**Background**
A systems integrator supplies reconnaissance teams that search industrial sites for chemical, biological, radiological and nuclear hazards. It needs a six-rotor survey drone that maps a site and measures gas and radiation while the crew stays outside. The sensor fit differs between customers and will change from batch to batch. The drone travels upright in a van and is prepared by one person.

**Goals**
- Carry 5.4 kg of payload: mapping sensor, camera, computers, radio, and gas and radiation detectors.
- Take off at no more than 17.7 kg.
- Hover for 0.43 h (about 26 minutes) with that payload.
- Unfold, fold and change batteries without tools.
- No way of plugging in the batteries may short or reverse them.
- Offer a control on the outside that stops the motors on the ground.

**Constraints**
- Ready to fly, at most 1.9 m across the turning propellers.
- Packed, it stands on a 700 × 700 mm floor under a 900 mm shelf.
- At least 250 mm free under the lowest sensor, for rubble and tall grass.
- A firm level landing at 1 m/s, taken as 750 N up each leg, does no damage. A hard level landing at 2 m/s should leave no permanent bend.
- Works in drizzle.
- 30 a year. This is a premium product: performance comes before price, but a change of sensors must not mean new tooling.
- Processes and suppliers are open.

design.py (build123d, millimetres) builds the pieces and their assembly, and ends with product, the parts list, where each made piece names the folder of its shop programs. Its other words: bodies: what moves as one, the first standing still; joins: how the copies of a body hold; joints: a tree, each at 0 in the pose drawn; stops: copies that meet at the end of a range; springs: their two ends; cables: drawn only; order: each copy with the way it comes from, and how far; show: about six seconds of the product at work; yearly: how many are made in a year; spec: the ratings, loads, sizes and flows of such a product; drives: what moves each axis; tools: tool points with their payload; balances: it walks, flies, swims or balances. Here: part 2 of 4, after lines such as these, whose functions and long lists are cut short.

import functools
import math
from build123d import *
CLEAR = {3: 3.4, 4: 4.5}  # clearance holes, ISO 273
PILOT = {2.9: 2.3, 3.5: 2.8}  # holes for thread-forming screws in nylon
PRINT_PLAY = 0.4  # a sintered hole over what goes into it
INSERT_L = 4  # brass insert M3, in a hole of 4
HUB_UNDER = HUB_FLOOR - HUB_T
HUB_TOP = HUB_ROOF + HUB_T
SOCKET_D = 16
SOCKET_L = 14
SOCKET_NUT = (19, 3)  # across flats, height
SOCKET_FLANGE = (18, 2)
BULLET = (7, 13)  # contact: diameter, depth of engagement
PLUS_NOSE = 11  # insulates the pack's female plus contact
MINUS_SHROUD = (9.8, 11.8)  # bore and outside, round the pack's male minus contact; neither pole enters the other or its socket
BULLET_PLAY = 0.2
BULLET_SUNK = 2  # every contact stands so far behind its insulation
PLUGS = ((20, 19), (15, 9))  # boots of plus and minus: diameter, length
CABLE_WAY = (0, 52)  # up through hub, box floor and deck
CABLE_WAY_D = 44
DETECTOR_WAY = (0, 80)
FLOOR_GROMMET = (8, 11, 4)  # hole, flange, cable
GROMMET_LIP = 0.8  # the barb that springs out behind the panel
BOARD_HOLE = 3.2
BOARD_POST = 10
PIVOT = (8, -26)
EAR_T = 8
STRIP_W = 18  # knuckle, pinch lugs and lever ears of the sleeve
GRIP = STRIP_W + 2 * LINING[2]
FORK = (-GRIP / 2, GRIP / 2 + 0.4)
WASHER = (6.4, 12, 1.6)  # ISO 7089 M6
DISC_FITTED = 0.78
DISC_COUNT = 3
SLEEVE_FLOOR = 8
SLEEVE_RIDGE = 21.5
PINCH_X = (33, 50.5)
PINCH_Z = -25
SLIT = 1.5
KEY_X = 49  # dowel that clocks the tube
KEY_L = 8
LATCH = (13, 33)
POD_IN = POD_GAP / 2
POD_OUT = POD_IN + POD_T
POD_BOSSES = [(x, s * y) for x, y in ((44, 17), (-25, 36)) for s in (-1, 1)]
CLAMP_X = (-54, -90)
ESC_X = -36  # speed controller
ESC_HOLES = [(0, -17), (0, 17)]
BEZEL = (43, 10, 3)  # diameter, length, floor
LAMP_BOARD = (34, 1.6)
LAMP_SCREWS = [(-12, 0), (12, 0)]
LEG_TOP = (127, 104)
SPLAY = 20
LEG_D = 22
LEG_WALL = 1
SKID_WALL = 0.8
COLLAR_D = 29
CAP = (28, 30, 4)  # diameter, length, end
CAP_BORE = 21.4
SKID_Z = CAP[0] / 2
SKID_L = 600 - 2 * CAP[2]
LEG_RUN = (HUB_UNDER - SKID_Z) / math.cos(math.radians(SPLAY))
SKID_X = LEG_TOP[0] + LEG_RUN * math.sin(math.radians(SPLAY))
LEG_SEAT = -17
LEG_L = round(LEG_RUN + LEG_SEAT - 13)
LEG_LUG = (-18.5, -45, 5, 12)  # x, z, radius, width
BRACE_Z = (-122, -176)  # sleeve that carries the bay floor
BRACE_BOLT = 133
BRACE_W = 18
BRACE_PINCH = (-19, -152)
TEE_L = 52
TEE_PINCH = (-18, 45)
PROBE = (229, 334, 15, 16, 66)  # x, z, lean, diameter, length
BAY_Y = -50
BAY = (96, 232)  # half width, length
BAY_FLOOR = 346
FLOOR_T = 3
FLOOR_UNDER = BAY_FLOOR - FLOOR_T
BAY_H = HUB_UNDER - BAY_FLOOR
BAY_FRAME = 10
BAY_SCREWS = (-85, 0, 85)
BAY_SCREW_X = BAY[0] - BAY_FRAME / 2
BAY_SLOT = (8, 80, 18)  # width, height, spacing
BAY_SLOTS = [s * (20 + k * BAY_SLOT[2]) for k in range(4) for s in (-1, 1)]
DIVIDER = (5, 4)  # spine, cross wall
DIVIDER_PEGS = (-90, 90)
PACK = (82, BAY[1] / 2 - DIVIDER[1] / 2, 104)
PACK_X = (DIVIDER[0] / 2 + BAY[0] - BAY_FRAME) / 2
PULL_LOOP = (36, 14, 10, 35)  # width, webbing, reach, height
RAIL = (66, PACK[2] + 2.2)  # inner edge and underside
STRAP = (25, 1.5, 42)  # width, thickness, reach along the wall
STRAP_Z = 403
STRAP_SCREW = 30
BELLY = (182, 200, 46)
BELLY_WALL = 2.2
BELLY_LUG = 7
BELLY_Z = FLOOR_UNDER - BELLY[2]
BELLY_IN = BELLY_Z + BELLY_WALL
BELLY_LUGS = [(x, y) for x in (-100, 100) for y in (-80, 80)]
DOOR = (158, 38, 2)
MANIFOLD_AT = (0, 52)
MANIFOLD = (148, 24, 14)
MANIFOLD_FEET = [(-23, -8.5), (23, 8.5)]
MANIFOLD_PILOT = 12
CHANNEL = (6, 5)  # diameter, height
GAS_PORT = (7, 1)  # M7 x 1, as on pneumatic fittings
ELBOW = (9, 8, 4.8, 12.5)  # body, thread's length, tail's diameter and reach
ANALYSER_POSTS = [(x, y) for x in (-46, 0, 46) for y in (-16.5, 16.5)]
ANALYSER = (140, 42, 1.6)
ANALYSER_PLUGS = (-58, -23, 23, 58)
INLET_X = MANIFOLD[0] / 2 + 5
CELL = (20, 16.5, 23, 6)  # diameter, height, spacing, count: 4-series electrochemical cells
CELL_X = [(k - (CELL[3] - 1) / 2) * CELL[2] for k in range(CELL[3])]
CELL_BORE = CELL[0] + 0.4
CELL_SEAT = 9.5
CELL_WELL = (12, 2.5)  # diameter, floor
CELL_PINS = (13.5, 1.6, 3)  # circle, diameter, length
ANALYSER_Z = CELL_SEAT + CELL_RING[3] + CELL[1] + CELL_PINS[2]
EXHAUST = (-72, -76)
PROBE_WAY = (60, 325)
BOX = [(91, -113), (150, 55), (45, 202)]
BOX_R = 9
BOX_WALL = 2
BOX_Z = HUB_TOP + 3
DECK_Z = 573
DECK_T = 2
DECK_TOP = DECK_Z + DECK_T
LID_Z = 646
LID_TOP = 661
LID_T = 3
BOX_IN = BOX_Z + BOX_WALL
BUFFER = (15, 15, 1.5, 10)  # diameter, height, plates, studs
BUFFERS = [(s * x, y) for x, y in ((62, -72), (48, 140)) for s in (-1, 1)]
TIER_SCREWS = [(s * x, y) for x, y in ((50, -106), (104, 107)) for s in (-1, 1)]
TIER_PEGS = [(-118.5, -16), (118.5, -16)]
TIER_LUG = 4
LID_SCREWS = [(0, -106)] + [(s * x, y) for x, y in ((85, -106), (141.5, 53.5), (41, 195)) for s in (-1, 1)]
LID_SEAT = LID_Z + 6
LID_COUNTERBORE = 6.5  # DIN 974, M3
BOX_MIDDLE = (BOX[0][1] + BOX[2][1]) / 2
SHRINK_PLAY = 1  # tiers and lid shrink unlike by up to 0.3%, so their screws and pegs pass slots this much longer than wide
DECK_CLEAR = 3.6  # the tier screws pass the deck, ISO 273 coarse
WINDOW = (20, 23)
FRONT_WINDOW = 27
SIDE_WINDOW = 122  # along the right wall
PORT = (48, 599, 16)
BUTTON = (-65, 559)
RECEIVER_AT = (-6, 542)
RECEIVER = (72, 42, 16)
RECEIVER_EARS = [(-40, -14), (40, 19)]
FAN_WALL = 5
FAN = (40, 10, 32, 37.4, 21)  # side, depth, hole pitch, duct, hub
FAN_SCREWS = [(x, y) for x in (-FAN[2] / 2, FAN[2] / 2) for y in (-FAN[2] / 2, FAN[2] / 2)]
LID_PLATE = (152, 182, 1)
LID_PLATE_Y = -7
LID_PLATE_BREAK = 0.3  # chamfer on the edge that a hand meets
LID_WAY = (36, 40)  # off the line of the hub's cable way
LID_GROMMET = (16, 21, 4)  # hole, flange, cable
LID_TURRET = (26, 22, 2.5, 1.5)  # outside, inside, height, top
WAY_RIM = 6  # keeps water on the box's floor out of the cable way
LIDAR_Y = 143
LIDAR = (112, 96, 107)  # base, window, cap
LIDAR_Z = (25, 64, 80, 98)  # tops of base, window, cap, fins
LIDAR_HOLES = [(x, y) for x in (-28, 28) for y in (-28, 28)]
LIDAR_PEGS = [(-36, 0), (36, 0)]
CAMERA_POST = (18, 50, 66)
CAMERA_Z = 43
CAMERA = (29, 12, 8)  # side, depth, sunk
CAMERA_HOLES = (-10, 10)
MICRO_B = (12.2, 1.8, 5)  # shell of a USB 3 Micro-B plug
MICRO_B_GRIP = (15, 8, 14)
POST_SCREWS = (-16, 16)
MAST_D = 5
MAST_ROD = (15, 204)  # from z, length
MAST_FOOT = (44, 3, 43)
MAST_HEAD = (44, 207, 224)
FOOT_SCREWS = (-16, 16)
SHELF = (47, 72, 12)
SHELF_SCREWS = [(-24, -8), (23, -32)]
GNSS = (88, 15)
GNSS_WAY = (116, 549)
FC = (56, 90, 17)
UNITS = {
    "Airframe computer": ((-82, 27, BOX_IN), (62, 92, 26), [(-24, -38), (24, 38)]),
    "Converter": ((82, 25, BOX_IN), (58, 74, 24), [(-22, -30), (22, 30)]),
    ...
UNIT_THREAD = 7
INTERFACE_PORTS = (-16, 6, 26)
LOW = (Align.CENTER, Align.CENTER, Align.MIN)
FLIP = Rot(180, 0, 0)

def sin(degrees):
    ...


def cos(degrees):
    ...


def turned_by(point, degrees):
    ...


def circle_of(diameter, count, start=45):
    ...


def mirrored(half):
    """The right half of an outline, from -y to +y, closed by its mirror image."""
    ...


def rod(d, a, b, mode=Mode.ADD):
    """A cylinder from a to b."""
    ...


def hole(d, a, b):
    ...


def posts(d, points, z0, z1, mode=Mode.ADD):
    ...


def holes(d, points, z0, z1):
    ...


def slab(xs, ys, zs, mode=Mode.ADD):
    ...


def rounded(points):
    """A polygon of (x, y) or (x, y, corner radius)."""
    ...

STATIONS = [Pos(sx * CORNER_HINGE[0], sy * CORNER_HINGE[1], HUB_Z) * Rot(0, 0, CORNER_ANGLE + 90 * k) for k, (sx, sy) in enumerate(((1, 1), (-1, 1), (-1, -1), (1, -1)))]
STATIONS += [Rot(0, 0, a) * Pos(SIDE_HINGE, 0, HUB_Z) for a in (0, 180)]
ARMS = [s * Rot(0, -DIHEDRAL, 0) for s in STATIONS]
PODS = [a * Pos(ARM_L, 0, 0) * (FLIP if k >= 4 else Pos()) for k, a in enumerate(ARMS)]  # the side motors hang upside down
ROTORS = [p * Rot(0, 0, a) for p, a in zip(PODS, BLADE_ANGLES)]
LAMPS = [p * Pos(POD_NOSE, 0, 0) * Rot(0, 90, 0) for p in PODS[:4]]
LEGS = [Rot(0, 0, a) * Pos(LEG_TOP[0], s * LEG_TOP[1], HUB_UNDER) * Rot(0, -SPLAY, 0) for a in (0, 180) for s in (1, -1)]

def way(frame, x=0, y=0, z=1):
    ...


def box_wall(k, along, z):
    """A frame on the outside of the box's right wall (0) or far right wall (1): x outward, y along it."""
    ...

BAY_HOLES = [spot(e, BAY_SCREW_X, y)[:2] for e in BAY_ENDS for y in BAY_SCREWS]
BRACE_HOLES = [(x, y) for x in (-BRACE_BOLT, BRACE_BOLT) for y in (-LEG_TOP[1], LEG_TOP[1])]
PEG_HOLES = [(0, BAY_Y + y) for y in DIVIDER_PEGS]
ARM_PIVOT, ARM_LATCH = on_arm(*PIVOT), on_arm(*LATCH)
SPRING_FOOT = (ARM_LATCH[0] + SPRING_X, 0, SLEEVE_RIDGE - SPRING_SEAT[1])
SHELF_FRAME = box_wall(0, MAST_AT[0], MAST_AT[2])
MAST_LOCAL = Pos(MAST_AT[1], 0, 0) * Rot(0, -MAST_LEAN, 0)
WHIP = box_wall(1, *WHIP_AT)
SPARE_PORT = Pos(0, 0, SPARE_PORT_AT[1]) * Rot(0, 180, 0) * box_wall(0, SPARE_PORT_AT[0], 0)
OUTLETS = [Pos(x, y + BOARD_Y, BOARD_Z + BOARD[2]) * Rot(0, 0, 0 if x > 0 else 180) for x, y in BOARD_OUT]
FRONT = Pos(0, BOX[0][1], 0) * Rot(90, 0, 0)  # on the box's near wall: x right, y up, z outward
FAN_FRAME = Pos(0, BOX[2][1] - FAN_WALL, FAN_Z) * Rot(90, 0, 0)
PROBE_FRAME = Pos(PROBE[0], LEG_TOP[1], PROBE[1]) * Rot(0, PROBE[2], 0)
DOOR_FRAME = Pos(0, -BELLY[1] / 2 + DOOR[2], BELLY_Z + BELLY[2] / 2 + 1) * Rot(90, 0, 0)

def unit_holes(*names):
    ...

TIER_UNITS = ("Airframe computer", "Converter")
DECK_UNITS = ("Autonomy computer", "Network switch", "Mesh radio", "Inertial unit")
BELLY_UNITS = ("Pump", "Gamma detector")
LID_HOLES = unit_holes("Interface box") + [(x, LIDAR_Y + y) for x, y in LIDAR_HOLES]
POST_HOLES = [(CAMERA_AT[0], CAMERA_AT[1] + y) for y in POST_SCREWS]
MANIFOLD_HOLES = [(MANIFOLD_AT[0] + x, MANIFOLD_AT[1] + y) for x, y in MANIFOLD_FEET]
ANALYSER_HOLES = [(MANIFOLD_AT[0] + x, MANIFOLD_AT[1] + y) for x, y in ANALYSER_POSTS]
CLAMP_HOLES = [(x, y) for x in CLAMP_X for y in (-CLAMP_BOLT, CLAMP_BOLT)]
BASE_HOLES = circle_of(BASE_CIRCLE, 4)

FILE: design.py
def gear_tube(length, wall):
    with BuildPart() as tube:
        Cylinder(LEG_D / 2, length, align=LOW)
        Cylinder(LEG_D / 2 - wall, length, align=LOW, mode=Mode.SUBTRACT)
    return tube.part


def make_leg_tube():
    return gear_tube(LEG_L, LEG_WALL)


def make_skid_tube():
    return gear_tube(SKID_L, SKID_WALL)


def on_leg(x, z):
    """A point of the level airframe, seen from a right-hand leg."""
    return turned_by((x - LEG_TOP[0], z - HUB_UNDER), -SPLAY)


BRACE_T = 11
LEVEL = Rot(0, SPLAY, 0) * Pos(-LEG_TOP[0], 0, -HUB_UNDER)


def leg_brace(with_probe):
    top, low = BRACE_Z
    tip, w = BRACE_BOLT - 17, BRACE_W / 2
    with BuildPart() as brace:
        posts(COLLAR_D, [(0, 0)], low, top)
        posts(COLLAR_D + 4, [(0, 0)], top - 7, top)
        with BuildSketch(Plane.XZ):
            add(rounded([on_leg(tip, FLOOR_UNDER), (*on_leg(tip, FLOOR_UNDER - BRACE_T), 5), (*on_leg(BRACE_BOLT + 11, FLOOR_UNDER - BRACE_T), 6), (-25.5, BRACE_PINCH[1] - 2, 8), (-11, low), (0, low), on_leg(168, FLOOR_UNDER)]))
        extrude(amount=w, both=True)
        if with_probe:
            with BuildSketch(Plane.XZ):
                add(rounded([(0, top - 8), (0, low + 2), (*on_leg(PROBE[0] - 4, PROBE[1] - 36), 3), (*on_leg(PROBE[0] + 4, PROBE[1] + 6), 3)]))
                add(rounded([(17, top - 21, 2), (17, low + 10, 2), (*on_leg(PROBE[0] - 13, PROBE[1] - 2), 2)]), mode=Mode.SUBTRACT)
            extrude(amount=6, both=True)
            with Locations(LEVEL * Pos(0, -LEG_TOP[1], 0) * PROBE_FRAME):
                posts(PROBE[3] + 10, [(0, 0)], 0, 10)
                posts(PROBE[3] + 5, [(0, 0)], -PROBE[4] / 2 - 3, -PROBE[4] / 2 + 10)
                holes(PROBE[3] + PRINT_PLAY, [(0, 0)], -PROBE[4] / 2, PROBE[4])
        holes(LEG_D + 0.1, [(0, 0)], low - 5, top + 15)
        slab((-30, 0), (-SLIT / 2, SLIT / 2), (low - 1, top + 9), Mode.SUBTRACT)
        hole(CLEAR[4], (BRACE_PINCH[0], -w, BRACE_PINCH[1]), (BRACE_PINCH[0], w, BRACE_PINCH[1]))
        with Locations(LEVEL):
            holes(CLEAR[4], [(BRACE_BOLT, 0)], FLOOR_UNDER - BRACE_T - 1, FLOOR_UNDER)
    return brace.part


def make_leg_brace():
    return leg_brace(False)


def make_probe_brace():
    return leg_brace(True)


TEE_LUG = 14


def make_skid_tee():
    """Its origin is on the skid's axis, with z up the leg."""
    x, z = TEE_PINCH
    with BuildPart() as tee:
        posts(COLLAR_D - 1, [(0, 0)], 0, TEE_L)
        posts(COLLAR_D + 1, [(0, 0)], TEE_L - 5, TEE_L)
        rod(CAP[0] - 1, (0, -15, 0), (0, 15, 0))
        with BuildSketch(Plane.XZ):
            with Locations((x / 2, z)):
                SlotCenterToCenter(-x, 9)
        extrude(amount=TEE_LUG / 2, both=True)
        holes(LEG_D + 0.1, [(0, 0)], LEG_RUN + LEG_SEAT - LEG_L, TEE_L)
        hole(LEG_D + PRINT_PLAY, (0, -15, 0), (0, 15, 0))
        slab((x - 6, 0), (-SLIT / 2, SLIT / 2), (20, TEE_L), Mode.SUBTRACT)
        hole(CLEAR[3], (x, -TEE_LUG, z), (x, TEE_LUG, z))
    return tee.part


def make_skid_cap():
    with BuildPart() as cap:
        posts(CAP[0], [(0, 0)], CAP[2] - CAP[1], CAP[2])
        fillet(cap.edges().filter_by(GeomType.CIRCLE), 2)
        holes(CAP_BORE, [(0, 0)], CAP[2] - CAP[1], 0)
    return cap.part


def make_probe():
    with BuildPart() as probe:
        Cylinder(PROBE[3] / 2, PROBE[4])
        chamfer(probe.edges().filter_by(GeomType.CIRCLE), 1)
        with Locations((0, 0, PROBE[4] / 2)):
            Cone(5.5, 3, 12, align=LOW)
    return probe.part


# ================================================================ battery bay and detector
def make_bay_floor():
    near, y, ear = BAY_Y - BAY[1] / 2, LEG_TOP[1], BRACE_BOLT + 9
    with BuildPart() as floor:
        extrude(rounded(mirrored([(BAY[0], near, 3), (BAY[0], -y - 22, 15), (ear, -y - 9, 8), (ear, -y + 9, 8), (108, -y + 32, 30), (108, y - 32, 30), (ear, y - 9, 8), (ear, y + 11, 8)])), FLOOR_T)
        holes(CLEAR[4], BRACE_HOLES + BELLY_LUGS + PEG_HOLES, 0, FLOOR_T)
        holes(4, BAY_HOLES, 0, FLOOR_T)
        holes(FLOOR_GROMMET[0], [DETECTOR_WAY], 0, FLOOR_T)
        with BuildSketch():  # air under the near packs
            with Locations((0, near + 32)), GridLocations(2 * PACK_X, 0, 2, 1):
                SlotOverall(60, 38)
        extrude(amount=FLOOR_T, mode=Mode.SUBTRACT)
    return floor.part


def make_bay_wall():
    """The right wall, about the middle of the bay's floor."""
    outer, inner, half = BAY[0], BAY[0] - BAY_FRAME, BAY[1] / 2
    bosses = [(BAY_SCREW_X, y) for y in BAY_SCREWS]
    with BuildPart() as wall:
        slab((inner, outer), (-half, half), (0, BAY_H))
        for s in (-1, 1):
            with BuildSketch(Plane.YZ.offset(inner)):
                with Locations((s * 42, BAY_H / 2)):
                    RectangleRounded(74, BAY_H - 12, 4)
                with Locations((s * 101.5, BAY_H / 2)):
                    RectangleRounded(19, BAY_H - 12, 4)
            extrude(amount=BAY_FRAME - 2, mode=Mode.SUBTRACT)
            slab((RAIL[0], outer), (s * DIVIDER[1], s * half), (RAIL[1], RAIL[1] + 3))  # rail that holds the packs down
            hole(PILOT[2.9], (outer, s * (half - STRAP_SCREW), STRAP_Z - BAY_FLOOR), (inner, s * (half - STRAP_SCREW), STRAP_Z - BAY_FLOOR))
        with BuildSketch(Plane.YZ.offset(inner)):
            with Locations(*[(y, BAY_H / 2) for y in BAY_SLOTS]):
                SlotOverall(BAY_SLOT[1], BAY_SLOT[0], rotation=90)
        extrude(amount=BAY_FRAME, mode=Mode.SUBTRACT)
        holes(PILOT[3.5], bosses, 0, 16)
        holes(PILOT[3.5], bosses, BAY_H, BAY_H - 16)
    return wall.part


def make_bay_divider():
    spine, cross = DIVIDER[0] / 2, DIVIDER[1] / 2
    with BuildPart() as divider:
        slab((-spine, spine), (-BAY[1] / 2, BAY[1] / 2), (0, BAY_H))
        slab((BAY_FRAME + 0.3 - BAY[0], BAY[0] - BAY_FRAME - 0.3), (-cross, cross), (0, PACK[2]))
        with BuildSketch(Plane.YZ.shift_origin((0, 0, BAY_H / 2))):
            with GridLocations(114, 0, 2, 1):
                RectangleRounded(96, BAY_H - 20, 12)
        with BuildSketch(Plane.XZ.shift_origin((0, 0, PACK[2] / 2))):
            with GridLocations(2 * PACK_X, 0, 2, 1):
                RectangleRounded(50, PACK[2] - 38, 24)
        extrude(amount=4, both=True, mode=Mode.SUBTRACT)
        for z in (-2.5, BAY_H):
            posts(CLEAR[4] - PRINT_PLAY, [(0, y) for y in DIVIDER_PEGS], z, z + 2.5)
    return divider.part


def make_battery_pack():
    """Its lead end faces -y."""
    width, webbing, reach, z = PULL_LOOP
    with BuildPart() as pack:
        with BuildSketch(Plane.XZ):
            with Locations((0, PACK[2] / 2)):
                RectangleRounded(PACK[0], PACK[2], 8)
        extrude(amount=PACK[1])
        fillet(pack.edges().group_by(Axis.Y)[0], 3)
        with BuildSketch(Plane.XZ.offset(PACK[1])):  # the sleeve's open end
            add(rounded(mirrored([(30, 14, 24), (30, PACK[2] - 8, 12)])))
        extrude(amount=-4, mode=Mode.SUBTRACT)
        with BuildSketch(Plane.XY.offset(z)):  # a finger hooks into this loop to draw the pack
            with Locations((0, -PACK[1])):
                RectangleRounded(width, 2 * reach, 7)
                RectangleRounded(width - 2, 2 * reach - 2, 6, mode=Mode.SUBTRACT)
        extrude(amount=webbing / 2, both=True)
    return pack.part


def make_battery_strap():
    width, t, reach = STRAP
    with BuildPart() as strap:
        with BuildSketch():
            add(rounded(mirrored([(BAY[0] + t, -t, t), (BAY[0] + t, reach), (BAY[0], reach), (BAY[0], 0)])))
        extrude(amount=width / 2, both=True)
        hole(3.2, (-BAY[0] - t, STRAP_SCREW, 0), (BAY[0] + t, STRAP_SCREW, 0))
    return strap.part


def panel_contact(well):
    """The insulating body of a panel contact, with its solder cup."""
    with BuildPart() as body:
        posts(SOCKET_FLANGE[0], [(0, 0)], 0, SOCKET_FLANGE[1])
        posts(SOCKET_D, [(0, 0)], -SOCKET_L - SOCKET_NUT[1] - 1, 0)
        posts(8, [(0, 0)], -SOCKET_L - 6, -SOCKET_L)
        holes(well + BULLET_PLAY, [(0, 0)], SOCKET_FLANGE[1] - BULLET[1] - BULLET_SUNK, SOCKET_FLANGE[1])
    return body.part


def make_bullet_pin():
    """The panel's plus: a pin sunk in a well."""
    top = SOCKET_FLANGE[1] - BULLET_SUNK
    with BuildPart() as contact:
        add(panel_contact(PLUS_NOSE))
        posts(BULLET[0], [(0, 0)], top - BULLET[1], top)
    return contact.part


def make_bullet_socket():
    """The panel's minus: a female contact in a nose, with a groove round it for the pack's shroud."""
    floor = SOCKET_FLANGE[1] - BULLET[1] - BULLET_SUNK
    with BuildPart() as contact:
        add(panel_contact(MINUS_SHROUD[1]))
        posts(MINUS_SHROUD[0] - BULLET_PLAY, [(0, 0)], floor, SOCKET_FLANGE[1])
        holes(BULLET[0], [(0, 0)], floor, SOCKET_FLANGE[1])
    return contact.part


def booted_plug(boot, bore, outside):
    """A boot and the insulating tube that goes into the panel."""
    with BuildPart() as plug:
        posts(boot[0], [(0, 0)], 0, boot[1])
        fillet(plug.edges().sort_by(Axis.Z)[-1], boot[0] / 4)
        posts(outside, [(0, 0)], 0.2 - BULLET[1] - BULLET_SUNK, 0)
        chamfer(plug.edges().sort_by(Axis.Z)[0], 0.5)
        holes(bore, [(0, 0)], -BULLET[1] - BULLET_SUNK, 0)
    return plug.part


def make_plus_plug():
    return booted_plug(PLUGS[0], BULLET[0], PLUS_NOSE)


def make_minus_plug():
    with BuildPart() as plug:
        add(booted_plug(PLUGS[1], *MINUS_SHROUD))
        posts(BULLET[0], [(0, 0)], -BULLET[1], 0)
    return plug.part


def make_balance_plug():
    with BuildPart() as plug:
        slab((-13, 13), (-4, 4), (-26, -4))
        chamfer(plug.edges().filter_by(Axis.Z), 1)
        slab((-11, 11), (-3, 3), (-30, 0))  # the plug itself stands out of its grip shell
        with Locations((0, -4, -20)), GridLocations(3, 0, 7, 1):
            Box(1.4, 2, 10, mode=Mode.SUBTRACT)
    return plug.part


def make_lead_tag():
    with BuildPart() as tag:
        with BuildSketch():
            Circle(5)
            with Locations((10, 0)):
                Rectangle(12, 1)
            Circle(4, mode=Mode.SUBTRACT)
        extrude(amount=11, both=True)
    return tag.part


def make_belly_housing():
    length, width, high = BELLY
    with BuildPart() as housing:
        with BuildSketch(Plane.XY.offset(BELLY_Z)):
            RectangleRounded(length, width, 9)
        extrude(amount=high)
        fillet(housing.edges().group_by(Axis.Z)[0], 3)
        with BuildSketch(Plane.XY.offset(BELLY_IN)):
            with Locations((0, DOOR[2] / 2)):
                RectangleRounded(length - 2 * BELLY_WALL, width - 2 * BELLY_WALL - DOOR[2], 7)
        extrude(amount=high, mode=Mode.SUBTRACT)
        with BuildSketch(Plane.XY.offset(FLOOR_UNDER - BELLY_LUG)):
            with Locations(*[(x - math.copysign(2, x), y) for x, y in BELLY_LUGS]):
                RectangleRounded(17, 16, 3)
        extrude(amount=BELLY_LUG)
        holes(CLEAR[4], BELLY_LUGS, FLOOR_UNDER - BELLY_LUG, FLOOR_UNDER)
        holes(8, BAY_HOLES, FLOOR_UNDER - 3.5, FLOOR_UNDER)  # room for the bay's screw heads
        with BuildSketch(Plane(DOOR_FRAME)):
            RectangleRounded(DOOR[0] + 0.6, DOOR[1] + 0.6, 5.3)
        extrude(amount=DOOR[2], mode=Mode.SUBTRACT)
        with BuildSketch(Plane(DOOR_FRAME)):
            RectangleRounded(DOOR[0] - 12, DOOR[1] - 12, 4)
        extrude(amount=-BELLY_WALL, mode=Mode.SUBTRACT)
        posts(7.5, ANALYSER_HOLES, BELLY_IN, BELLY_IN + ANALYSER_Z)
        holes(PILOT[2.9], ANALYSER_HOLES, BELLY_IN + ANALYSER_Z, BELLY_IN + ANALYSER_Z - 11)
        holes(CLEAR[3], unit_holes(*BELLY_UNITS) + MANIFOLD_HOLES, BELLY_Z, BELLY_IN)
        holes(7, [(INLET_X, MANIFOLD_AT[1]), EXHAUST], BELLY_Z, BELLY_IN)
        hole(7, (PROBE_WAY[0], width / 2 - 4, PROBE_WAY[1]), (PROBE_WAY[0], width / 2, PROBE_WAY[1]))
    return housing.part


def make_detector_window():
    """A thin pane that lets radiation through to the scintillator."""
    with BuildPart() as pane:
        with BuildSketch():
            RectangleRounded(*DOOR[:2], 5)
        extrude(amount=DOOR[2])
    return pane.part


def make_gas_manifold():
    """Bare PTFE, so that the sample neither sticks to it nor takes anything from it."""
    length, width, high = MANIFOLD
    cells, (bore, z) = [(x, 0) for x in CELL_X], CHANNEL
    with BuildPart() as manifold:
        with BuildSketch():
            RectangleRounded(length, width, 3)
        extrude(amount=high)
        holes(CELL_BORE, cells, CELL_SEAT, high)
        holes(CELL_WELL[0], cells, CELL_WELL[1], CELL_SEAT)
        hole(bore, (-length / 2, 0, z), (length / 2, 0, z))
        for s in (-1, 1):
            hole(GAS_PORT[0], (s * length / 2, 0, z), (s * (length / 2 - ELBOW[1] - 1.5), 0, z))
        holes(PILOT[2.9], MANIFOLD_FEET, 0, MANIFOLD_PILOT)
    return manifold.part


def make_hose_elbow():
    """Its thread points along -x and its tail, for a 4 mm hose, along -z."""
    body, thread_l, tail, reach = ELBOW
    x = INLET_X - MANIFOLD[0] / 2
    with BuildPart() as elbow:
        slab((0, x + body / 2), (-body / 2, body / 2), (-body / 2, body / 2))
        rod(GAS_PORT[0], (0, 0, 0), (-thread_l, 0, 0))
        posts(tail, [(x, 0)], -reach, 0)
        hole(3, (x + 1.5, 0, 0), (-thread_l, 0, 0))
        holes(3, [(x, 0)], -reach, 0)
    return elbow.part


def make_gas_cell():
    with BuildPart() as cell:
        Cylinder(CELL[0] / 2, CELL[1], align=LOW)
        chamfer(cell.edges().sort_by(Axis.Z)[0], 0.5)
        posts(CELL_PINS[1], circle_of(CELL_PINS[0], 3), CELL[1], CELL[1] + CELL_PINS[2])
    return cell.part


def make_analyser():
    with BuildPart() as board:
        with BuildSketch():
            RectangleRounded(*ANALYSER[:2], 3)
        extrude(amount=ANALYSER[2])
        with Locations(*[(x, 5, ANALYSER[2]) for x in CELL_X]):
            Box(7, 7, 1.5, align=LOW)
        with Locations(*[(x, -8, ANALYSER[2]) for x in ANALYSER_PLUGS]):
            Box(12, 7, 5, align=LOW)
        sockets = [(x + u, v) for x in CELL_X for u, v in circle_of(CELL_PINS[0], 3)]  # the cells plug in and are never soldered
        posts(3, sockets, -CELL_PINS[2], 0)
        holes(CELL_PINS[1], sockets, -CELL_PINS[2], 0)
        holes(BOARD_HOLE, ANALYSER_POSTS, 0, ANALYSER[2])
    return board.part


def make_inlet_filter():
    with BuildPart() as cap:
        posts(20, [(0, 0)], -7, 0)
        fillet(cap.edges().sort_by(Axis.Z)[0], 4)
        holes(ELBOW[2] - 0.3, [(0, 0)], -5.5, 0)
        holes(3.5, [(0, 0)], -7, 0)
    return cap.part


# ================================================================ autonomy box
def box_outline(inset=0):
    with BuildSketch() as outline:
        add(rounded(mirrored([(*p, BOX_R) for p in BOX])))
        if inset:
            offset(amount=-inset)
    return outline.sketch


def tier_walls(z0, z1, bosses):
    """A ring of wall with upright bosses (points, from z, to z) that grow out of it."""
    with BuildPart() as walls:
        with BuildSketch(Plane.XY.offset(z0)):
            add(box_outline())
            add(box_outline(BOX_WALL), mode=Mode.SUBTRACT)
        extrude(amount=z1 - z0)
        for points, low, high in bosses:
            posts(11, points, low, high)
    return walls.part


def shrink_slots(width, points, z0, z1):
    """Slots that point at the box's middle: their flanks centre a piece, whatever it has shrunk."""
    with BuildSketch(Plane.XY.offset(z0)) as slots:
        with Locations(*[Pos(x, y) * Rot(0, 0, math.degrees(math.atan2(y - BOX_MIDDLE, x))) for x, y in points]):
            SlotOverall(width + SHRINK_PLAY, width)
    extrude(slots.sketch, z1 - z0, mode=Mode.SUBTRACT)


def make_lower_tier():
    seat = HUB_TOP + BUFFER[1]
    ears = [(RECEIVER_AT[0] + x, RECEIVER_AT[1] + y) for x, y in RECEIVER_EARS]
    with BuildPart() as tier:
        add(tier_walls(BOX_Z, DECK_Z, [(TIER_SCREWS + TIER_PEGS, DECK_Z - 12, DECK_Z)]))
        with BuildSketch(Plane.XY.offset(BOX_Z)):
            add(box_outline(1))
        extrude(amount=BOX_WALL)
        posts(BUFFER[0] + 10, BUFFERS, BOX_Z, seat + 3)  # cups over the isolators
        holes(BUFFER[0] + 5, BUFFERS, BOX_Z, seat)
        holes(CLEAR[4], BUFFERS, seat, seat + 3)
        posts(4, TIER_PEGS, DECK_Z, DECK_TOP + 3)
        holes(4, TIER_SCREWS, DECK_Z, DECK_Z - INSERT_L - 2)
        holes(CLEAR[3], unit_holes(*TIER_UNITS), BOX_Z, BOX_IN)
        posts(CABLE_WAY_D + 3, [CABLE_WAY], BOX_IN, BOX_IN + WAY_RIM)
        holes(CABLE_WAY_D, [CABLE_WAY], BOX_Z, BOX_IN + WAY_RIM)
        with Locations(FRONT):
            posts(8, ears, -9, -1)
            holes(PILOT[2.9], ears, -9, 0)
            holes(12 + PRINT_PLAY, [BUTTON], -BOX_WALL, 0)
            holes(10, [RECEIVER_AT], -BOX_WALL, 0)
        with Locations(SHELF_FRAME):
            for y, z in SHELF_SCREWS:
                hole(CLEAR[3], (-BOX_WALL, y, z), (0, y, z))
        with Locations(box_wall(0, *GNSS_WAY)):
            hole(9, (-BOX_WALL, 0, 0), (0, 0, 0))  # the antenna's lead
        with Locations(WHIP):
            hole(6.8, (-BOX_WALL, 0, 0), (0, 0, 0))  # SMA bulkhead
    return tier.part


def make_deck_plate():
    with BuildPart() as deck:
        extrude(box_outline(), DECK_T)
        holes(CLEAR[3], unit_holes(*DECK_UNITS), 0, DECK_T)
        holes(DECK_CLEAR, TIER_SCREWS, 0, DECK_T)
        holes(CLEAR[4], TIER_PEGS, 0, DECK_T)
        holes(CABLE_WAY_D, [CABLE_WAY], 0, DECK_T)
        holes(40, [(-58, 125), (58, 125)], 0, DECK_T)  # air from the lower tier
        holes(92, [UNITS["Autonomy computer"][0][:2]], 0, DECK_T)
        holes(34, [UNITS[n][0][:2] for n in ("Network switch", "Mesh radio")] + [(s * x, y) for x, y in ((86, -34), (88, 84)) for s in (-1, 1)], 0, DECK_T)
        holes(26, [(0, 96), (0, 176), (-76, -72), (76, -72)], 0, DECK_T)
    return deck.part


def make_upper_tier():
    with BuildPart() as tier:
        add(tier_walls(DECK_TOP, LID_Z, [(TIER_SCREWS + TIER_PEGS, DECK_TOP, DECK_TOP + TIER_LUG), (LID_SCREWS, LID_Z - 12, LID_Z)]))
        shrink_slots(CLEAR[3], TIER_SCREWS, DECK_TOP, DECK_TOP + TIER_LUG)
        shrink_slots(CLEAR[4], TIER_PEGS, DECK_TOP, DECK_TOP + TIER_LUG)
        holes(4, LID_SCREWS, LID_Z, LID_Z - INSERT_L - 2)
        with Locations(FRONT):
            slab((FRONT_WINDOW - WINDOW[0] / 2, FRONT_WINDOW + WINDOW[0] / 2), (LID_Z - WINDOW[1], LID_Z), (-BOX_WALL, 0), Mode.SUBTRACT)
            holes(PORT[2], [PORT[:2]], -BOX_WALL, 0)
            slab((-0.5, 0.5), (DECK_TOP, LID_Z), (-0.3, 0), Mode.SUBTRACT)  # centre seam
        with Locations(box_wall(0, SIDE_WINDOW, LID_Z)):
            slab((-BOX_WALL - 1, 1), (-WINDOW[0] / 2, WINDOW[0] / 2), (-WINDOW[1], 0), Mode.SUBTRACT)
        with Locations(SPARE_PORT):
            hole(6.8, (-BOX_WALL - 1, 0, 0), (0, 0, 0))  # SMA bulkhead
        with BuildSketch(Plane(FAN_FRAME)):
            RectangleRounded(FAN[0], FAN[0], 3)
        extrude(amount=1 - FAN_WALL)
        with BuildSketch(Plane(FAN_FRAME)):  # the fan's grille
            for k in range(-2, 3):
                with Locations((0, 6.5 * k)):
                    SlotOverall(2 * math.sqrt((FAN[3] / 2) ** 2 - (6.5 * k) ** 2) - 2, 4.5)
            with Locations(*FAN_SCREWS):
                Circle(CLEAR[3] / 2)
        extrude(amount=-FAN_WALL, mode=Mode.SUBTRACT)
    return tier.part


def make_lid():
    under = LID_TOP - LID_T
    with BuildPart() as lid:
        with BuildSketch(Plane.XY.offset(LID_Z)):
            add(box_outline())
        extrude(amount=LID_TOP - LID_Z)
        chamfer(lid.edges().group_by(Axis.Z)[-1], 7)
        with BuildSketch(Plane.XY.offset(LID_Z)):
            add(box_outline(8))
        extrude(amount=under - LID_Z, mode=Mode.SUBTRACT)
        with BuildSketch(Plane.XY.offset(LID_Z)):
            add(box_outline(2.5))
        extrude(amount=LID_SEAT + 1 - LID_Z, mode=Mode.SUBTRACT)
        posts(11, LID_SCREWS, LID_Z, LID_SEAT + 1)
        with BuildSketch(Plane.XY.offset(LID_TOP)):
            with Locations((0, LID_PLATE_Y)):
                RectangleRounded(LID_PLATE[0] + 0.8, LID_PLATE[1] + 0.8, 5.4)
        extrude(amount=-LID_PLATE[2], mode=Mode.SUBTRACT)
        posts(3.8, [(x, LIDAR_Y + y) for x, y in LIDAR_PEGS], LID_TOP, LID_TOP + 3)
        holes(CLEAR[3], LID_HOLES + POST_HOLES, LID_Z, LID_TOP)
        shrink_slots(CLEAR[3], LID_SCREWS, LID_Z, LID_SEAT)
        holes(LID_COUNTERBORE, LID_SCREWS, LID_SEAT, LID_TOP)
        posts(LID_TURRET[0], [LID_WAY], under, LID_TOP + LID_TURRET[2])
        holes(LID_TURRET[1], [LID_WAY], under, LID_TOP + LID_TURRET[2] - LID_TURRET[3])
        holes(LID_GROMMET[0], [LID_WAY], under, LID_TOP + LID_TURRET[2])
    return lid.part


def make_lid_plate():
    with BuildPart() as plate:
        with BuildSketch():
            with Locations((0, LID_PLATE_Y)):
                RectangleRounded(*LID_PLATE[:2], 5)
        extrude(amount=LID_PLATE[2])
        chamfer(plate.edges().group_by(Axis.Z)[-1], LID_PLATE_BREAK)
        holes(CLEAR[3], unit_holes("Interface box") + POST_HOLES, 0, LID_PLATE[2])
        holes(LID_TURRET[0] + 0.6, [LID_WAY], 0, LID_PLATE[2])
    return plate.part


def make_camera_post():
    thick, wide, high = CAMERA_POST
    side, floor = CAMERA[0] / 2 + 0.3, CAMERA[2] - thick / 2
    up, across = MICRO_B_GRIP[0] / 2 + 1.5, MICRO_B_GRIP[1] / 2 + 1
    with BuildPart() as post:
        with BuildSketch(Plane.YZ):
            add(rounded(mirrored([(wide / 2, 0), (wide / 2, high, 7)])))
        extrude(amount=thick / 2, both=True)
        chamfer([e for e in post.edges() if e.center().Z > 1 and abs(e.center().X) > thick / 2 - 0.1], 1.2)
        slab((-thick / 2, floor), (-side, side), (CAMERA_Z - side, CAMERA_Z + side), Mode.SUBTRACT)
        slab((floor, thick / 2), (-across, across), (CAMERA_Z - up, CAMERA_Z + up), Mode.SUBTRACT)  # way for the camera's USB 3 Micro-B plug
        for y in CAMERA_HOLES:
            hole(CLEAR[3], (floor, y, CAMERA_Z), (thick / 2, y, CAMERA_Z))
        holes(PILOT[2.9], [(0, y) for y in POST_SCREWS], 0, 12)
    return post.part


def make_mast_shelf():
    """Its x points out from the box's wall, with 0 at the height of the mast's seat."""
    out, wide, thick = SHELF
    with BuildPart() as shelf:
        with BuildSketch(Plane.YZ):
            add(rounded([(-wide / 2, 6), (-wide / 2, -thick), (10, -thick, 26), (10, -44), (wide / 2, -44), (wide / 2, 6)]))
        extrude(amount=out)
        fillet(shelf.edges().filter_by(Axis.Z).group_by(Axis.X)[-1].filter_by(lambda e: abs(e.center().Y) > wide / 2 - 1), 5)
        with Locations(MAST_LOCAL):
            slab((-out, out), (-wide, wide), (0, 12), Mode.SUBTRACT)
            holes(PILOT[2.9], [(0, y) for y in FOOT_SCREWS], 0, -9)
        slab((16, out - 3), (13, wide / 2 - 3), (-44, -thick), Mode.SUBTRACT)  # cored from below
        for y, z in SHELF_SCREWS:
            hole(PILOT[2.9], (0, y, z), (12, y, z))
    return shelf.part


def make_mast_foot():
    flange, t, top = MAST_FOOT
    with BuildPart() as foot:
        with BuildSketch(Plane.XZ):
            add(rounded([(0, 0), (flange / 2, 0), (flange / 2, t), (10, t, 1.5), (10, 18, 20), (5.5, top), (0, top)]))
        revolve()
        holes(MAST_D + 0.1, [(0, 0)], MAST_ROD[0], top)
        holes(CLEAR[3], [(0, y) for y in FOOT_SCREWS], 0, t)
    return foot.part


def make_mast_rod():
    with BuildPart() as mast:
        Cylinder(MAST_D / 2, MAST_ROD[1], align=LOW)
    return mast.part


def make_mast_head():
    plate, low, top = MAST_HEAD
    with BuildPart() as head:
        with BuildSketch(Plane.XZ):
            add(rounded([(0, low), (4.5, low), (9, top - 2, 1.5), (plate / 2, top - 2), (plate / 2, top), (0, top)]))
        revolve()
        holes(MAST_D + 0.1, [(0, 0)], low, sum(MAST_ROD))
    return head.part


# ================================================================ bought sensors and electronics
def make_gnss_antenna():
    with BuildPart() as puck:
        with BuildSketch(Plane.XZ):
            add(rounded([(0, 0), (26, 0), (GNSS[0] / 2, 2.5, 1.5), (GNSS[0] / 2, GNSS[1] - 3, 2), (24, GNSS[1], 60), (0, GNSS[1])]))
        revolve()
    return puck.part


def make_spare_port():
    with BuildPart() as jack:
        rod(6.35, (-8, 0, 0), (7, 0, 0))
        with BuildSketch(Plane.YZ):
            RegularPolygon(4, 6, major_radius=False)
        extrude(amount=2)
        hole(4.6, (5, 0, 0), (7, 0, 0))
    return jack.part


def make_whip_antenna():
    with BuildPart() as whip:
        rod(6.35, (-10, 0, 0), (0, 0, 0))
        rod(9, (0, 0, 0), (9, 0, 0))
        with Locations((9, 0, 0)):
            Sphere(5)
        rod(8, (9, 0, 0), (9 + 50 * cos(38), 0, 50 * sin(38)))
    return whip.part


def make_lidar_base():
    r, top = LIDAR[1] / 2, LIDAR_Z[0]
    with BuildPart() as fin:
        with BuildSketch(Plane.XZ):
            add(rounded([(r - 4, 1), (LIDAR[0] / 2 - 0.5, 1), (LIDAR[0] / 2 - 1, 10), (r + 0.5, top - 1), (r - 4, top - 1)]))
        extrude(amount=1.5, both=True)
    with BuildPart() as base:
        Cylinder(LIDAR[0] / 2, 3, align=LOW)
        Cylinder(r - 2, top, align=LOW)
        posts(LIDAR[1] + 3, [(0, 0)], top - 2, top)
        with PolarLocations(0, 28):
            add(fin.part)
        holes(76, [(0, 0)], 10, top)
        posts(14, [(0, 0)], 10, top + 10)  # the head's spindle
        holes(3, LIDAR_HOLES, 0, UNIT_THREAD)
        holes(4.2, LIDAR_PEGS, 0, 4)
    return base.part


def make_lidar_window():
    with BuildPart() as window:
        posts(LIDAR[1], [(0, 0)], *LIDAR_Z[:2])
        holes(LIDAR[1] - 5, [(0, 0)], *LIDAR_Z[:2])
    return window.part


def make_lidar_cap():
    r, (_, low, deck, top) = LIDAR[2] / 2, LIDAR_Z
    with BuildPart() as cap:
        posts(LIDAR[2] - 3, [(0, 0)], low, deck)
        chamfer(cap.edges().sort_by(Axis.Z)[0], 3)
        with BuildSketch(Plane.XY.offset(low + 4)):
            with PolarLocations(r - 13, 36):
                Rectangle(26, 3)
        extrude(amount=top - low - 4)
    return cap.part


def make_lidar_head():
    # motor rotor, emitter and receiver turn together
    with BuildPart() as head:
        posts(70, [(0, 0)], 11, LIDAR_Z[0] + 2)
        slab((-26, 26), (-28, 28), (LIDAR_Z[0] + 2, LIDAR_Z[1] - 3))
        for y in (-14, 14):
            rod(22, (26, y, 45), (35, y, 45))
        holes(14.1, [(0, 0)], 11, LIDAR_Z[0] + 10.1)
    return head.part

def make_camera():
    side, depth, _ = CAMERA
    with BuildPart() as camera:
        Box(side, side, depth, align=LOW)
        posts(15, [(0, 0)], depth, depth + 24)
        posts(19, [(0, 0)], depth + 3, depth + 11)
        posts(19, [(0, 0)], depth + 17, depth + 25)
        holes(14, [(0, 0)], depth + 23, depth + 25)
        holes(3, [(0, y) for y in CAMERA_HOLES], 0, UNIT_THREAD)
        Box(*MICRO_B[:2], MICRO_B[2] + 0.5, align=LOW, mode=Mode.SUBTRACT)
    return camera.part


def make_micro_plug():
    with BuildPart() as plug:
        with BuildSketch():
            RectangleRounded(*MICRO_B_GRIP[:2], 2.5)
        extrude(amount=-MICRO_B_GRIP[2])
        Box(MICRO_B[0], MICRO_B[1] + 0.04, MICRO_B[2], align=LOW)
    return plug.part


def make_unit(name, fins=0, sockets=2):
    """A cased module: tapped holes underneath, fins on top, and keyed sockets in its +y end."""
    _, (x, y, z), tapped = UNITS[name]
    with BuildPart() as case:
        with BuildSketch():
            RectangleRounded(x, y, 3)
        extrude(amount=z)
        if fins:
            with Locations((0, 0, z)), GridLocations((x - 8) / fins, 0, fins, 1):
                Box((x - 8) / fins / 2, y, z / 2.5, mode=Mode.SUBTRACT)
        with Locations((0, y / 2, z / 2 + 1)), GridLocations(min(18, x / sockets), 0, sockets, 1):
            Box(10, 8, 6, mode=Mode.SUBTRACT)
        holes(3, tapped, 0, UNIT_THREAD)
    return case.part


def make_interface_box():
    _, (x, y, z), _ = UNITS["Interface box"]
    with BuildPart() as case:
        add(make_unit("Interface box", sockets=3))
        with Locations((0, 0, z)), GridLocations(x - 12, y - 12, 2, 2):
            Cylinder(2.7, 2, align=LOW)
        for across in INTERFACE_PORTS:
            slab((across - 6, across + 6), (-y / 2, -y / 2 + 8), (18.5, 23.5), Mode.SUBTRACT)
    return case.part


def make_usb_plug():
    with BuildPart() as plug:
        slab((-26, 8), (-11, 0), (-5, 5))
        fillet(plug.edges().filter_by(Axis.X), 2.5)
        slab((-6, 6), (0, 8), (-2.52, 2.52))
    return plug.part


def make_power_plug():
    """The interface box's 12 V plug, beside the camera's."""
    with BuildPart() as plug:
        slab((-6, 16), (-10, 0), (-4.5, 4.5))
        fillet(plug.edges().filter_by(Axis.X), 3)
        slab((-6, 6), (0, 8), (-2.52, 2.52))
    return plug.part


def make_cable_clip():
    """Stuck down by its foot; the cable runs along x."""
    with BuildPart() as clip:
        Box(16, 16, 1.5, align=LOW)
        with BuildSketch(Plane.YZ):
            add(rounded(mirrored([(4, 1), (4, 8, 3.5)])))
            with Locations((0, 4)):
                Circle(2.3, mode=Mode.SUBTRACT)
        extrude(amount=5, both=True)
    return clip.part


def make_grommet(sizes, panel):
    """Its skin is pierced for the cable and closes round it."""
    bore, flange, cable = sizes
    with BuildPart() as grommet:
        posts(flange, [(0, 0)], 0, 2)
        posts(bore + 2 * GROMMET_LIP, [(0, 0)], -panel - 2, -panel)
        fillet(grommet.edges().filter_by(GeomType.CIRCLE), 0.6)
        posts(bore, [(0, 0)], -panel, 0)
        holes(max(cable, bore - 4), [(0, 0)], -panel - 2, 1.2)
        holes(cable, [(0, 0)], 0, 2)
    return grommet.part


def make_pump():
    _, (x, y, z), tapped = UNITS["Pump"]
    with BuildPart() as pump:
        Box(x, y, z, align=LOW)
        rod(17, (0, -y / 2 + 2, z + 7), (0, y / 2 - 14, z + 7))
        rod(4.5, (0, -y / 2 - 7, 9), (0, y / 2 + 7, 9))
        hole(2.5, (0, -y / 2 - 7, 9), (0, y / 2 + 7, 9))
        holes(3, tapped, 0, UNIT_THREAD)
    return pump.part


def make_flight_controller():
    with BuildPart() as controller:
        with BuildSketch():
            RectangleRounded(*FC[:2], 5)
        extrude(amount=FC[2])
        slab((-19, 19), (-25, 13), (FC[2], FC[2] + 16))  # the cube with the inertial sensors
        with Locations((0, 32, FC[2])), GridLocations(13, 11, 4, 2):
            Box(10, 5, 8, mode=Mode.SUBTRACT)
    return controller.part


def make_pad(length, width, thick):
    with BuildPart() as pad:
        Box(length, width, thick, align=LOW)
    return pad.part


RECEIVER_LAMP, RECEIVER_KEY = (-12, 16), (-24, 4)
RECEIVER_DARK_LAMPS = [(-22, 16), (-31, 16)]
RECEIVER_JACK = (RECEIVER[0] / 2, -12, 8)


def make_receiver():
    with BuildPart() as receiver:
        with BuildSketch():
            RectangleRounded(*RECEIVER[:2], 3)
        extrude(amount=RECEIVER[2])
        with Locations((14, 0, RECEIVER[2])):
            Box(38, RECEIVER[1], 3, mode=Mode.SUBTRACT)  # the waist between its end caps
        with Locations((14, 0, RECEIVER[2] - 1.5)), GridLocations(0, RECEIVER[1] - 14, 1, 2):
            Box(38, 2, 1, align=LOW)
        posts(5, RECEIVER_DARK_LAMPS, RECEIVER[2], RECEIVER[2] + 2)
        posts(11, RECEIVER_EARS, 0, 3)
        holes(CLEAR[3], RECEIVER_EARS, 0, 3)
    return receiver.part


def make_receiver_jack():
    with BuildPart() as jack:
        rod(6.35, (0, 0, 0), (3, 0, 0))
        with BuildSketch(Plane.YZ.offset(3)):
            RegularPolygon(4, 6, major_radius=False)
        extrude(amount=6)
    return jack.part


def make_dome(d, high):
    with BuildPart() as dome:
        Cylinder(d / 2, high, align=LOW)
        fillet(dome.edges().sort_by(Axis.Z)[-1], high * 0.6)
    return dome.part


def make_stop_button_body():
    with BuildPart() as body:
        posts(14, [(0, 0)], 0, 1.5)
        posts(12, [(0, 0)], -12, 0)
        posts(10, [(0, 0)], -18, -12)
        with Locations((-2.5, 0, -20.5), (2.5, 0, -20.5)):
            Box(0.5, 2.2, 5)
        holes(9.2, [(0, 0)], -2.6, 1.5)
    return body.part


def make_stop_button():
    with BuildPart() as button:
        posts(9, [(0, 0)], -1, 3.1)
        posts(13, [(0, 0)], 3.1, 7)
        fillet(button.edges().sort_by(Axis.Z)[-1], 3)
    return button.part


def make_fan_frame():
    side, depth, _, duct, hub = FAN
    with BuildPart() as frame:
        with BuildSketch():
            RectangleRounded(side, side, 3.4)
            Circle(duct / 2, mode=Mode.SUBTRACT)
        extrude(amount=depth)
        Cylinder(hub / 2, 2, align=LOW)
        with PolarLocations(14.5, 3, -90):
            Box(10, 3.8, 2, align=LOW)
        posts(3, [(0, 0)], 2, 8)
        holes(3.5, FAN_SCREWS, 0, depth)
    return frame.part


def make_fan_rotor():
    with BuildPart() as rotor:
        posts(FAN[4], [(0, 0)], 2.1, FAN[1] - 0.5)
        with Locations(*[Rot(0, 0, 360 / 7 * k) * Pos(13.3, 0, 6) * Rot(38, 0, 0) for k in range(7)]):
            Box(8.6, 9, 0.8)
        holes(3.06, [(0, 0)], 2.1, 8.1)
    return rotor.part


def make_buffer_plate():
    with BuildPart() as plate:
        posts(BUFFER[0] - 0.6, [(0, 0)], 0, BUFFER[2])
        posts(4, [(0, 0)], -BUFFER[3], 0)
        chamfer(plate.edges().sort_by(Axis.Z)[0], 0.5)
    return plate.part


def make_buffer_rubber():
    with BuildPart() as rubber:
        posts(BUFFER[0], [(0, 0)], BUFFER[2], BUFFER[1] - BUFFER[2])
    return rubber.part


# ================================================================ standard parts
HEADS = {"ISO4762": {3: (5.5, 3, 2.5), 4: (7, 4, 3)}, "ISO7380": {3: (5.7, 1.65, 2), 4: (7.6, 2.2, 2.5)}, "TAPPING": {2.9: (5.5, 2.4, 0), 3.5: (6.6, 2.9, 0)}}


@functools.cache
def make_screw(name):
    kind, size = name.split()
    d, length = map(float, size.lstrip("M").split("x"))
    across, high, key = HEADS[kind][d]
    tip = 0.8 * d if kind == "TAPPING" else 0.12 * d
    crown = {"ISO4762": [(across / 2, 0.9 * high), (across / 2 - 0.1 * high, high)], "ISO7380": [(across / 2, 0.3 * high), (0.36 * across, 0.75 * high), (0.22 * across, high)], "TAPPING": [(across / 2, high, 0.45 * high)]}[kind]
    with BuildPart() as screw:
        with BuildSketch(Plane.XZ):
            add(rounded([(0, -length), (0.1 * d if kind == "TAPPING" else 0.38 * d, -length), (d / 2, tip - length), (d / 2, 0), (across / 2, 0), *crown, (0, high)]))
        revolve()
        with BuildSketch(Plane.XY.offset(high)):
            if key:
                RegularPolygon(key / 2, 6, major_radius=False)
            else:
                Rectangle(d, 0.7)
                Rectangle(0.7, d)
        extrude(amount=-0.55 * high, mode=Mode.SUBTRACT)
    return screw.part


def make_board_post():
    with BuildPart() as standoff:
        Cylinder(0.59 * 5.5, BOARD_POST, align=LOW)
        chamfer(standoff.edges().filter_by(GeomType.CIRCLE), 0.08 * 5.5)
        with BuildSketch():
            RegularPolygon(5.5 / 2, 6, major_radius=False, rotation=30)
        extrude(amount=BOARD_POST, mode=Mode.INTERSECT)
        holes(3, [(0, 0)], 0, BOARD_POST)
    return standoff.part


def make_cable_tie():
    with BuildPart() as tie:
        with BuildSketch():
            with Locations((0, -2.4)):
                SlotCenterToCenter(4.8, MAST_D + 2, rotation=90)
                SlotCenterToCenter(4.8, MAST_D, rotation=90, mode=Mode.SUBTRACT)
            with Locations((-5, -2.4)):
                Rectangle(4.6, 4.6)
        extrude(amount=1.5, both=True)
    return tie.part


def make_hexagon(d, flats, high, collar=0):
    """A nut; a lock nut has a round collar for its nylon ring."""
    with BuildPart() as nut:
        with BuildSketch():
            RegularPolygon(flats / 2, 6, major_radius=False)
        extrude(amount=high)
        if collar:
            posts(0.94 * flats, [(0, 0)], high, high + collar)
        holes(d, [(0, 0)], 0, high + collar)
    return nut.part


def make_ring(bore, outside, z0, z1):
    with BuildPart() as ring:
        posts(outside, [(0, 0)], z0, z1)
        holes(bore, [(0, 0)], z0, z1)
    return ring.part


def make_dowel(d, length):
    with BuildPart() as dowel:
        Cylinder(d / 2, length, align=LOW)
        chamfer(dowel.edges().filter_by(GeomType.CIRCLE), d / 10)
    return dowel.part


# ================================================================ where each copy stands, in the order of assembly
# Every screw that goes into metal has thread locker, which is no join here
PLACES, BODIES, JOINS = {}, {"frame": []}, []
UP, DOWN, OUT = (0, 0, 1), (0, 0, -1), (1, 0, 0)
M3x6, M3x8, M3x14, M3x20 = (f"Button screw M3x{n}" for n in (6, 8, 14, 20))
M4x8, M4x10 = (f"Button screw M4x{n}" for n in (8, 10))
SHORT_TAPPING, LONG_TAPPING = "Tapping screw short", "Tapping screw long"


def place(piece, at, body="frame"):
    PLACES.setdefault(piece, []).append(at)
    BODIES.setdefault(body, []).append(last(piece))
    return last(piece)


def last(piece):
    return f"{piece}-{len(PLACES[piece])}"


def put(piece, places, toward=UP, travel=30, body="frame", join=None):
    """Places copies and gives the steps that bring them in; toward is where each comes from, in its own frame."""
    steps = {}
    for at in places if isinstance(places, list) else [places]:
        steps.setdefault(way(at, *toward), []).append(place(piece, at, body))
        if join:
            JOINS.append([last(piece), *join])
    return [{"put": names, "from": direction, "travel": travel} for direction, names in steps.items()]


def put_unit(parts, at, toward=UP, travel=30):
    """The parts (piece, body) of one bought unit go in together."""
    return [{"put": [place(piece, at, body) for piece, body in parts], "from": way(at, *toward), "travel": travel}]


def aside(name, steps, direction, travel):
    return [{"group": name, "steps": steps}, {"put": ["@" + name], "from": direction, "travel": travel}]


def over(points, z, frame=Pos()):
    return [frame * Pos(x, y, z) for x, y in points]


def under(points, z, frame=Pos()):
    return [frame * Pos(x, y, z) * FLIP for x, y in points]


def across(frame, x, y, z):
    """On a side face at y, with z pointing away from the middle."""
    return frame * Pos(x, y, z) * Rot(-90 if y > 0 else 90, 0, 0)


def put_units(names, z, screw):
    return [s for n in names for s in put(n, Pos(*UNITS[n][0]), travel=60)] + put(screw, under(unit_holes(*names), z))


def motor_steps(k):
    pod, spun, arm, rotor = PODS[k], ROTORS[k], f"arm {k + 1}", f"rotor {k + 1}"
    parts = [place(piece, pod, arm) for piece in ("Motor base", "Stator")] + [place(piece, spun, rotor) for piece in ("Magnet ring", "Motor bell", "Motor shaft")]
    return [{"put": parts, "from": way(pod), "travel": 30}] + put("Motor standoff", over(BASE_HOLES, -POD_IN, pod), DOWN, 15, arm)


def arm_steps(k):
    station, root, pod, arm, latch = STATIONS[k], ARMS[k], PODS[k], f"arm {k + 1}", f"latch {k + 1}"
    steps = put("Motor plate", pod * Pos(0, 0, -POD_OUT), body=arm)
    steps += aside(f"motor {k + 1}", motor_steps(k), way(pod), 30) + put(M4x8, under(BASE_HOLES, -POD_OUT, pod), body=arm)
    steps += put("Speed controller", pod * Pos(ESC_X, 0, -POD_IN), (-1, 0, 0), 80, arm) + put(M3x6, under(ESC_HOLES, -POD_OUT, pod * Pos(ESC_X, 0, 0)), body=arm)
    steps += put("Tube clamp", [pod * Pos(x, 0, 0) * FLIP for x in CLAMP_X], DOWN, body=arm)
    steps += put("Clamp dowel", pod * Pos(CLAMP_X[1], 0, -POD_IN), body=arm, join=(last("Tube clamp"), "press"))
    steps += put("Arm tube", root * Pos(SLEEVE_FLOOR, 0, 0), UP if k < 4 else DOWN, 40, arm)
    steps += put("Tube clamp", [pod * Pos(x, 0, 0) for x in CLAMP_X], body=arm)
    JOINS.extend([last("Arm tube"), f"Tube clamp-{4 * k + n}", "clamp"] for n in (1, 2, 3, 4))
    steps += put("Lamp shell" if k < 4 else "Side shell", pod, UP, 70, arm) + put("Ring plate", pod * Pos(0, 0, POD_IN), body=arm)
    steps += put(SHORT_TAPPING, over(POD_BOSSES, POD_OUT, pod) + under(POD_BOSSES, -POD_OUT, pod), body=arm)
    steps += put("Clamp bolt", over(CLAMP_HOLES, POD_OUT, pod), UP, 60, arm) + put("Lock nut M3", under(CLAMP_HOLES, -POD_OUT, pod), body=arm)
    if k < 4:
        steps += put("Lamp bezel", LAMPS[k], body=arm) + put("Lamp board", LAMPS[k] * Pos(0, 0, BEZEL[2]), body=arm)
        steps += put(LONG_TAPPING, over(LAMP_SCREWS, BEZEL[2] + LAMP_BOARD[1], LAMPS[k]), body=arm) + put("Lamp lens", LAMPS[k], body=arm, join=(last("Lamp bezel"), "glue"))  # silicone, cut to open
    steps += put("Hinge sleeve", root, (-1, 0, 0), 60, arm, (last("Arm tube"), "clamp"))
    sleeve = last("Hinge sleeve")
    steps += put("Clamp dowel", root * Pos(KEY_X, 0, SLEEVE_RIDGE - KEY_L), body=arm, join=(sleeve, "press"))
    steps += put("Pinch screw", [across(root, x, STRIP_W / 2, PINCH_Z) for x in PINCH_X], body=arm)
    cheeks = [across(station, PIVOT[0], s * STRIP_W / 2, PIVOT[1]) for s in (-1, 1)]
    steps += put("Hinge bush", cheeks, body=arm, join=(sleeve, "press")) + put("Hinge lining", cheeks, body=arm, join=(sleeve, "glue"))
    steps += put("Latch spring", root * Pos(*SPRING_FOOT), body=arm)
    steps += put("Latch lever", root * Pos(ARM_LATCH[0], 0, ARM_LATCH[1]) * Rot(90, 0, 0), (0, 1, 0), body=latch)
    steps += put("Latch pin", across(station, LATCH[0], STRIP_W / 2, LATCH[1]) * FLIP, DOWN, body=arm, join=(sleeve, "press"))
    steps = aside(f"arm {k + 1}", steps, UP, 120)
    washer = across(station, PIVOT[0], FORK[0] - EAR_T, PIVOT[1])
    steps += put("Hinge pin", across(station, PIVOT[0], GRIP / 2, PIVOT[1]), UP, 60) + put("Hinge washer", washer, travel=20)
    for n in range(DISC_COUNT):
        steps += put("Disc spring", washer * Pos(0, 0, WASHER[2] + (n + 0.5) * DISC_FITTED) * (FLIP if n % 2 else Pos()), DOWN if n % 2 else UP, 20)
    steps += put("Lock nut M6", washer * Pos(0, 0, WASHER[2] + DISC_COUNT * DISC_FITTED), travel=15)
    return steps + put("Motor plug", OUTLETS[k], OUT, 10, join=(f"Motor socket-{k + 1}", "press"))  # held by its contact springs


def gear_steps():
    steps = []
    for k, leg in enumerate(LEGS):
        steps += put("Leg tube", leg * Pos(0, 0, LEG_SEAT - LEG_L), DOWN, 50, join=(f"Leg socket-{k + 1}", "clamp"))
        steps += put("Socket screw", across(leg, LEG_LUG[0], LEG_LUG[3] / 2, LEG_LUG[1]))
        steps += put("Leg brace" if k else "Probe brace", leg, DOWN, 360, join=(last("Leg tube"), "clamp"))
        steps += put("Brace screw", across(leg, BRACE_PINCH[0], BRACE_W / 2, BRACE_PINCH[1])) + put("Lock nut M4", across(leg, BRACE_PINCH[0], -BRACE_W / 2, BRACE_PINCH[1]), travel=10)
        tee = leg * Pos(0, 0, -LEG_RUN)
        steps += put("Skid tee", tee, DOWN, 50, join=(last("Leg tube"), "clamp"))
        steps += put("Tee screw", across(tee, TEE_PINCH[0], TEE_LUG / 2, TEE_PINCH[1])) + put("Lock nut M3", across(tee, TEE_PINCH[0], -TEE_LUG / 2, TEE_PINCH[1]), travel=10)
    steps += put("Floor bolt", under(BRACE_HOLES, FLOOR_UNDER - BRACE_T)) + put("Lock nut M4", over(BRACE_HOLES, BAY_FLOOR), travel=10)
    for k, x in enumerate((SKID_X, -SKID_X)):
        steps += put("Skid tube", Pos(x, SKID_L / 2, SKID_Z) * Rot(90, 0, 0), UP, 450)
        JOINS.extend([last("Skid tube"), f"Skid tee-{2 * k + n}", "glue"] for n in (1, 2))
        steps += put("Skid cap", [across(Pos(), x, s * SKID_L / 2, SKID_Z) for s in (-1, 1)], join=(last("Skid tube"), "press"))
    return steps
